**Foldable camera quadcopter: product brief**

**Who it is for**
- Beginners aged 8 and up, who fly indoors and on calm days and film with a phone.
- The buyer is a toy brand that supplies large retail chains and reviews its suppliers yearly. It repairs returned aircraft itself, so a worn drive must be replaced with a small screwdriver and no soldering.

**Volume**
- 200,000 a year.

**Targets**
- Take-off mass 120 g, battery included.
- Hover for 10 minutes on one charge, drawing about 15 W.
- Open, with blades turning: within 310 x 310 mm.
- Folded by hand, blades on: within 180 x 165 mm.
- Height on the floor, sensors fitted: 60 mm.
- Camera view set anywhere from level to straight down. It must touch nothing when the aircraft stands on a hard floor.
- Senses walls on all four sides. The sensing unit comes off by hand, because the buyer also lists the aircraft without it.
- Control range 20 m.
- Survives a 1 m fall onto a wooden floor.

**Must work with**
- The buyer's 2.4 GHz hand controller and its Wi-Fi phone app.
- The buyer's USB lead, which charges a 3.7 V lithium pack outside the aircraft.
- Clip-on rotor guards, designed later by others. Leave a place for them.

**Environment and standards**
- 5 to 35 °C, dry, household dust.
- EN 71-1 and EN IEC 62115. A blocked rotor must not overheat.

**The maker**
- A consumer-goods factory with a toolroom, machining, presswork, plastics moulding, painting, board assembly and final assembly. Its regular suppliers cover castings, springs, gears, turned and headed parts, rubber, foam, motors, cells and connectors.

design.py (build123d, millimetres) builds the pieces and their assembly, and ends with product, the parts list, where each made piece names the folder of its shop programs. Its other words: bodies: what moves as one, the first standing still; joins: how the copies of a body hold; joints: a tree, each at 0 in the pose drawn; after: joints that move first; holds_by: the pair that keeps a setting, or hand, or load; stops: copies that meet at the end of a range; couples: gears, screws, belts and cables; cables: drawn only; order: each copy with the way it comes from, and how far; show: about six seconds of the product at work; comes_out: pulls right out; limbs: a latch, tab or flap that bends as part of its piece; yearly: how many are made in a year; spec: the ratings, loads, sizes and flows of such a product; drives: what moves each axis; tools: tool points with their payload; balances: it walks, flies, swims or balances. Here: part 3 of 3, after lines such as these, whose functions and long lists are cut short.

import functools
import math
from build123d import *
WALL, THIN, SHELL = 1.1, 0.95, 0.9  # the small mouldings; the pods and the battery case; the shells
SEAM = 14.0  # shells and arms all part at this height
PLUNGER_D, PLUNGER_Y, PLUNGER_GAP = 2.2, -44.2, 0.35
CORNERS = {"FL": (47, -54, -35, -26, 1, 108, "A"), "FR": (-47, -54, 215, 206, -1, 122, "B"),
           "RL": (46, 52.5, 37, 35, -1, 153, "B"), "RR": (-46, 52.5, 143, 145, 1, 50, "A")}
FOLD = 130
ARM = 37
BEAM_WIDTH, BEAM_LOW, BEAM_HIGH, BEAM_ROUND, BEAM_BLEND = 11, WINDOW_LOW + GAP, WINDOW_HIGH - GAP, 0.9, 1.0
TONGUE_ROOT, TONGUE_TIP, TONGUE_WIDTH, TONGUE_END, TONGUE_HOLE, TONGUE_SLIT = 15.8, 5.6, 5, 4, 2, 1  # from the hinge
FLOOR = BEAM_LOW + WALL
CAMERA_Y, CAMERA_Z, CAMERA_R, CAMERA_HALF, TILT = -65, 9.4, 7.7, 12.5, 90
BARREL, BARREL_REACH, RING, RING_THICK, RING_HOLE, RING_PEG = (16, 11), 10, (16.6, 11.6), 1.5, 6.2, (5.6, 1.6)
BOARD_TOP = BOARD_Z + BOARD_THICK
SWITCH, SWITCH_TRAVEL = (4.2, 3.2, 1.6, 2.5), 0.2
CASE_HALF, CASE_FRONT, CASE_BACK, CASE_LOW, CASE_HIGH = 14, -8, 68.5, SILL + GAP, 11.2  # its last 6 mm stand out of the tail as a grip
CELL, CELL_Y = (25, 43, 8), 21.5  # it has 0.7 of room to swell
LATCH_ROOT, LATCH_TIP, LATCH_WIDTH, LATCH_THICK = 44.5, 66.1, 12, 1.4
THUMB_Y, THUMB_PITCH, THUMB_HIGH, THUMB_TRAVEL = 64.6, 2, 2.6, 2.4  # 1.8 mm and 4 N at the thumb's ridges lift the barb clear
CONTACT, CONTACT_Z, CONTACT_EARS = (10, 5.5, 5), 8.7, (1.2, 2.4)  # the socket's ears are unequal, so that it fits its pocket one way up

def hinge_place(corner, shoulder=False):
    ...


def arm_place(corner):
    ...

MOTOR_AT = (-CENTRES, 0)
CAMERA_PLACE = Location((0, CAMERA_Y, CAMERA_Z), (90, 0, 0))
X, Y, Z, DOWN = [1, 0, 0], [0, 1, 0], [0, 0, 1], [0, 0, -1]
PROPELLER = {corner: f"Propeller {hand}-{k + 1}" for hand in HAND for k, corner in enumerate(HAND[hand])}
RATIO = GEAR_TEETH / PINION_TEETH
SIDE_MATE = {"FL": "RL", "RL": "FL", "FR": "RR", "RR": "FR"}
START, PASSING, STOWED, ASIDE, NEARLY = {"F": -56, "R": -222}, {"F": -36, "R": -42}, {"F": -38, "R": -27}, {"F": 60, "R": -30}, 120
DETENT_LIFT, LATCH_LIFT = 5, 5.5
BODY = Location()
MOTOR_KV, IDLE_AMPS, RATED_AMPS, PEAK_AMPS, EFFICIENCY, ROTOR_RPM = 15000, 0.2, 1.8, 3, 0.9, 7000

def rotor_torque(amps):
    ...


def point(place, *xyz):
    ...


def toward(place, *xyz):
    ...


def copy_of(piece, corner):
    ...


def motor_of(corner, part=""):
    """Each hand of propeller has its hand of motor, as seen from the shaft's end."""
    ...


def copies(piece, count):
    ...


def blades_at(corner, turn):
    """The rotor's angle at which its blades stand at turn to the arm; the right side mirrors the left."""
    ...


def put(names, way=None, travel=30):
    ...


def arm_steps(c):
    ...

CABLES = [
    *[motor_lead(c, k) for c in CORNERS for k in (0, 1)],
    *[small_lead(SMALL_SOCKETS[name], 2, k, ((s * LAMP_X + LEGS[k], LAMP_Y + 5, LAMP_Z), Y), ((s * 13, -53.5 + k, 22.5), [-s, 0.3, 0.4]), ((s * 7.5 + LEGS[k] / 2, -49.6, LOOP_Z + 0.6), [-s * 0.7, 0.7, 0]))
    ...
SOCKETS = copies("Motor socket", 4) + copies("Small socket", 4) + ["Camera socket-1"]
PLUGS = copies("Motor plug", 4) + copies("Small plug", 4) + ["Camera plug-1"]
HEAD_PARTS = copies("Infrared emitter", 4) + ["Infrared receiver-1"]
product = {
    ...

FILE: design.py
    "joints": [
        *[{"name": f"fold {c}", "type": "hinge", "on": "frame", "moves": f"arm {c}", "at": point(hinge_place(c), 0, 0, SEAM), "axis": [0, 0, CORNERS[c][4]], "range": [0, FOLD],
           "after": {f"detent {c}": DETENT_LIFT, f"rotor {c}": blades_at(c, 0), f"rotor {SIDE_MATE[c]}": blades_at(SIDE_MATE[c], ASIDE[SIDE_MATE[c][0]])}, "holds_by": [copy_of("Lower arm", c), "Belly-1"]} for c in CORNERS],
        *[{"name": f"rotor {c}", "type": "hinge", "on": f"arm {c}", "moves": f"rotor {c}", "at": point(arm_place(c), 0, 0, SEAM), "axis": Z} for c in CORNERS],
        *[{"name": f"motor {c}", "type": "hinge", "on": f"arm {c}", "moves": f"armature {c}", "at": point(arm_place(c), *MOTOR_AT, SEAM), "axis": Z} for c in CORNERS],
        {"name": "tilt", "type": "hinge", "on": "frame", "moves": "camera", "at": point(CAMERA_PLACE, 0, 0, 0), "axis": X, "range": [0, TILT], "holds_by": ["Friction ring-1", "Belly-1"]},
        {"name": "battery", "type": "slide", "on": "frame", "moves": "battery", "at": point(BODY, 0, CELL_Y, CONTACT_Z), "axis": Y, "range": [0, CASE_BACK - CASE_FRONT + 2], "comes_out": True,
         "after": {"battery latch": LATCH_LIFT}, "holds_by": ["Battery tray-1", "Belly-1"]},  # the latch's barb stands 1.0 deep in the belly's window
        {"name": "key", "type": "slide", "on": "frame", "moves": "key", "at": point(BODY, 0, PLUNGER_Y, BOARD_TOP + SWITCH[2]), "axis": DOWN, "range": [0, SWITCH_TRAVEL], "holds_by": ["Switch key-1", "Power switch-1"]},
    ],
    "limbs": [
        *[{"name": f"detent {c}", "of": copy_of("Lower arm", c), "box": [[TONGUE_TIP - ARM - 0.4, -TONGUE_WIDTH / 2 - 0.2, BEAM_LOW - 0.2], [TONGUE_ROOT - ARM, TONGUE_WIDTH / 2 + 0.2, FLOOR + 0.2]],
           "at": point(hinge_place(c), TONGUE_ROOT, 0, BEAM_LOW + WALL / 2), "axis": toward(hinge_place(c), 0, 1, 0), "range": [0, DETENT_LIFT]} for c in CORNERS],
        {"name": "battery latch", "of": "Battery tray-1", "box": [[-LATCH_WIDTH / 2 - 0.4, LATCH_ROOT, CASE_LOW - THUMB_HIGH - 0.2], [LATCH_WIDTH / 2 + 0.4, LATCH_TIP + 0.4, CASE_LOW + LATCH_THICK + 0.2]],
         "at": point(BODY, 0, LATCH_ROOT, CASE_LOW + LATCH_THICK / 2), "axis": X, "range": [0, LATCH_LIFT]},
    ],
    "stops": [
        *[{"joint": f"fold {c}", "at": end, "between": [copy_of("Lower arm", c), "Belly-1"]} for c in CORNERS for end in (0, FOLD)],
        {"joint": "tilt", "at": 0, "between": ["Camera back-1", "Belly-1"]}, {"joint": "tilt", "at": TILT, "between": ["Camera front-1", "Belly-1"]},
        {"joint": "battery", "at": 0, "between": ["Battery tray-1", "Belly-1"]},
    ],
    "couples": [{"follows": f"motor {c}", "drive": f"rotor {c}", "ratio": -RATIO, "between": [copy_of("Pinion", c), copy_of("Main gear", c)]} for c in CORNERS],
    # A rotor takes 4.9 mN m at 7,000 rpm and lifts 52 g. Behind 0.05 ohm of pack and plug and 0.07 ohm of leads, switch and shunt, full throttle lifts
    # 55 g a rotor on a full cell (4.1 V), 49 g at half charge (3.8 V) and 43 g at 3.5 V. Hover, 34 g at 5,700 rpm, draws 4.3 A with camera and lamps: 10 minutes on nine tenths of the cell.
    "drives": [{"joint": f"rotor {c}", "by": [motor_of(c), motor_of(c, " rotor")], "rated": rotor_torque(RATED_AMPS), "peak": rotor_torque(PEAK_AMPS), "speed": ROTOR_RPM * 6} for c in CORNERS],
    "tools": [{"on": "Camera module-1", "at": point(CAMERA_PLACE, 0, 0, BARREL_REACH), "payload_kg": 0}],
    "balances": True,
    "cables": CABLES,
    "order": [
        put("Belly-1"), put(["Wi-Fi board-1", *copies("Tail lamp", 2)], Z),
        {"group": "camera", "steps": [put("Camera front-1"), put("Camera module-1", Y, 15), put("Camera back-1", Y, 15), put(copies("Camera screw", 2), Y, 15), put("Lens ring-1", [0, -1, 0], 10),
                                      put("Friction ring-1", X, 8), put("Friction ring-2", [-1, 0, 0], 8)]}, put("@camera", Z),
        {"group": "trim", "steps": [put("Nose trim-1"), put(copies("Headlight", 2), Y, 15)]}, put("@trim", Z),
        {"group": "board", "steps": [put("Flight board-1"), put(["Power switch-1", "Switch key-1"], Z, 10), put(SOCKETS + ["Head socket-1"], Z, 25), put("Battery plug-1", DOWN, 10),
                                     put("Barometer gasket-1", Z, 20), put("Barometer foam-1", Z, 20)]}, put("@board", Z), put(copies("Board screw", 4), Z),
        *[step for c in CORNERS for step in ({"group": f"arm {c}", "steps": arm_steps(c)}, put(f"@arm {c}", Z, 40))], put(PLUGS, Z),
        put("Top shell-1", Z, 40), put(copies("Shell screw", 8), DOWN),
        put(list(PROPELLER.values()), Z), put(copies("Propeller screw", 4), Z, 15),
        {"group": "head", "steps": [put("Head foot-1"), put("Head bottom-1", Z), {"group": "head board", "steps": [put("Head board-1"), put(HEAD_PARTS, Z, 20), put("Head plug-1", DOWN, 10)]},
                                    put("@head board", Z), put("Head top-1", Z), put(copies("Head screw", 2), DOWN)]}, put("@head", Z),
        {"group": "battery", "steps": [put("Battery tray-1"), put(["Cell-1", "Battery socket-1"], Z, 20), put("Battery lid-1", Z, 10)]}, put("@battery", Y, 95),
    ],
    "show": [
        *[{"move": {name: value for c in CORNERS for name, value in ((f"fold {c}", fold), (f"detent {c}", lift), (f"rotor {c}", blades_at(c, blades[c[0]])))}, "seconds": seconds}
          for fold, lift, blades, seconds in ((0, DETENT_LIFT, START, 0.3), (NEARLY, DETENT_LIFT, PASSING, 1), (FOLD, DETENT_LIFT, STOWED, 0.2), (FOLD, 0, STOWED, 0.2),
                                              (FOLD, DETENT_LIFT, STOWED, 0.1), (NEARLY, DETENT_LIFT, PASSING, 0.2), (0, DETENT_LIFT, START, 1), (0, 0, START, 0.1))],
        {"move": {"key": SWITCH_TRAVEL}, "seconds": 0.1}, {"move": {"key": 0}, "seconds": 0.1}, {"light": True, "seconds": 0.2},
        {"move": {"tilt": TILT / 2, **{f"rotor {c}": 1440 * (-1 if CORNERS[c][6] == "A" else 1) for c in CORNERS}}, "seconds": 2.6, "steady": True},
    ],
    "spec": {"size": [None, None, 60], "grams": 120, "volts": 3.7, "watts": 15, "run_hours": 0.17},
}
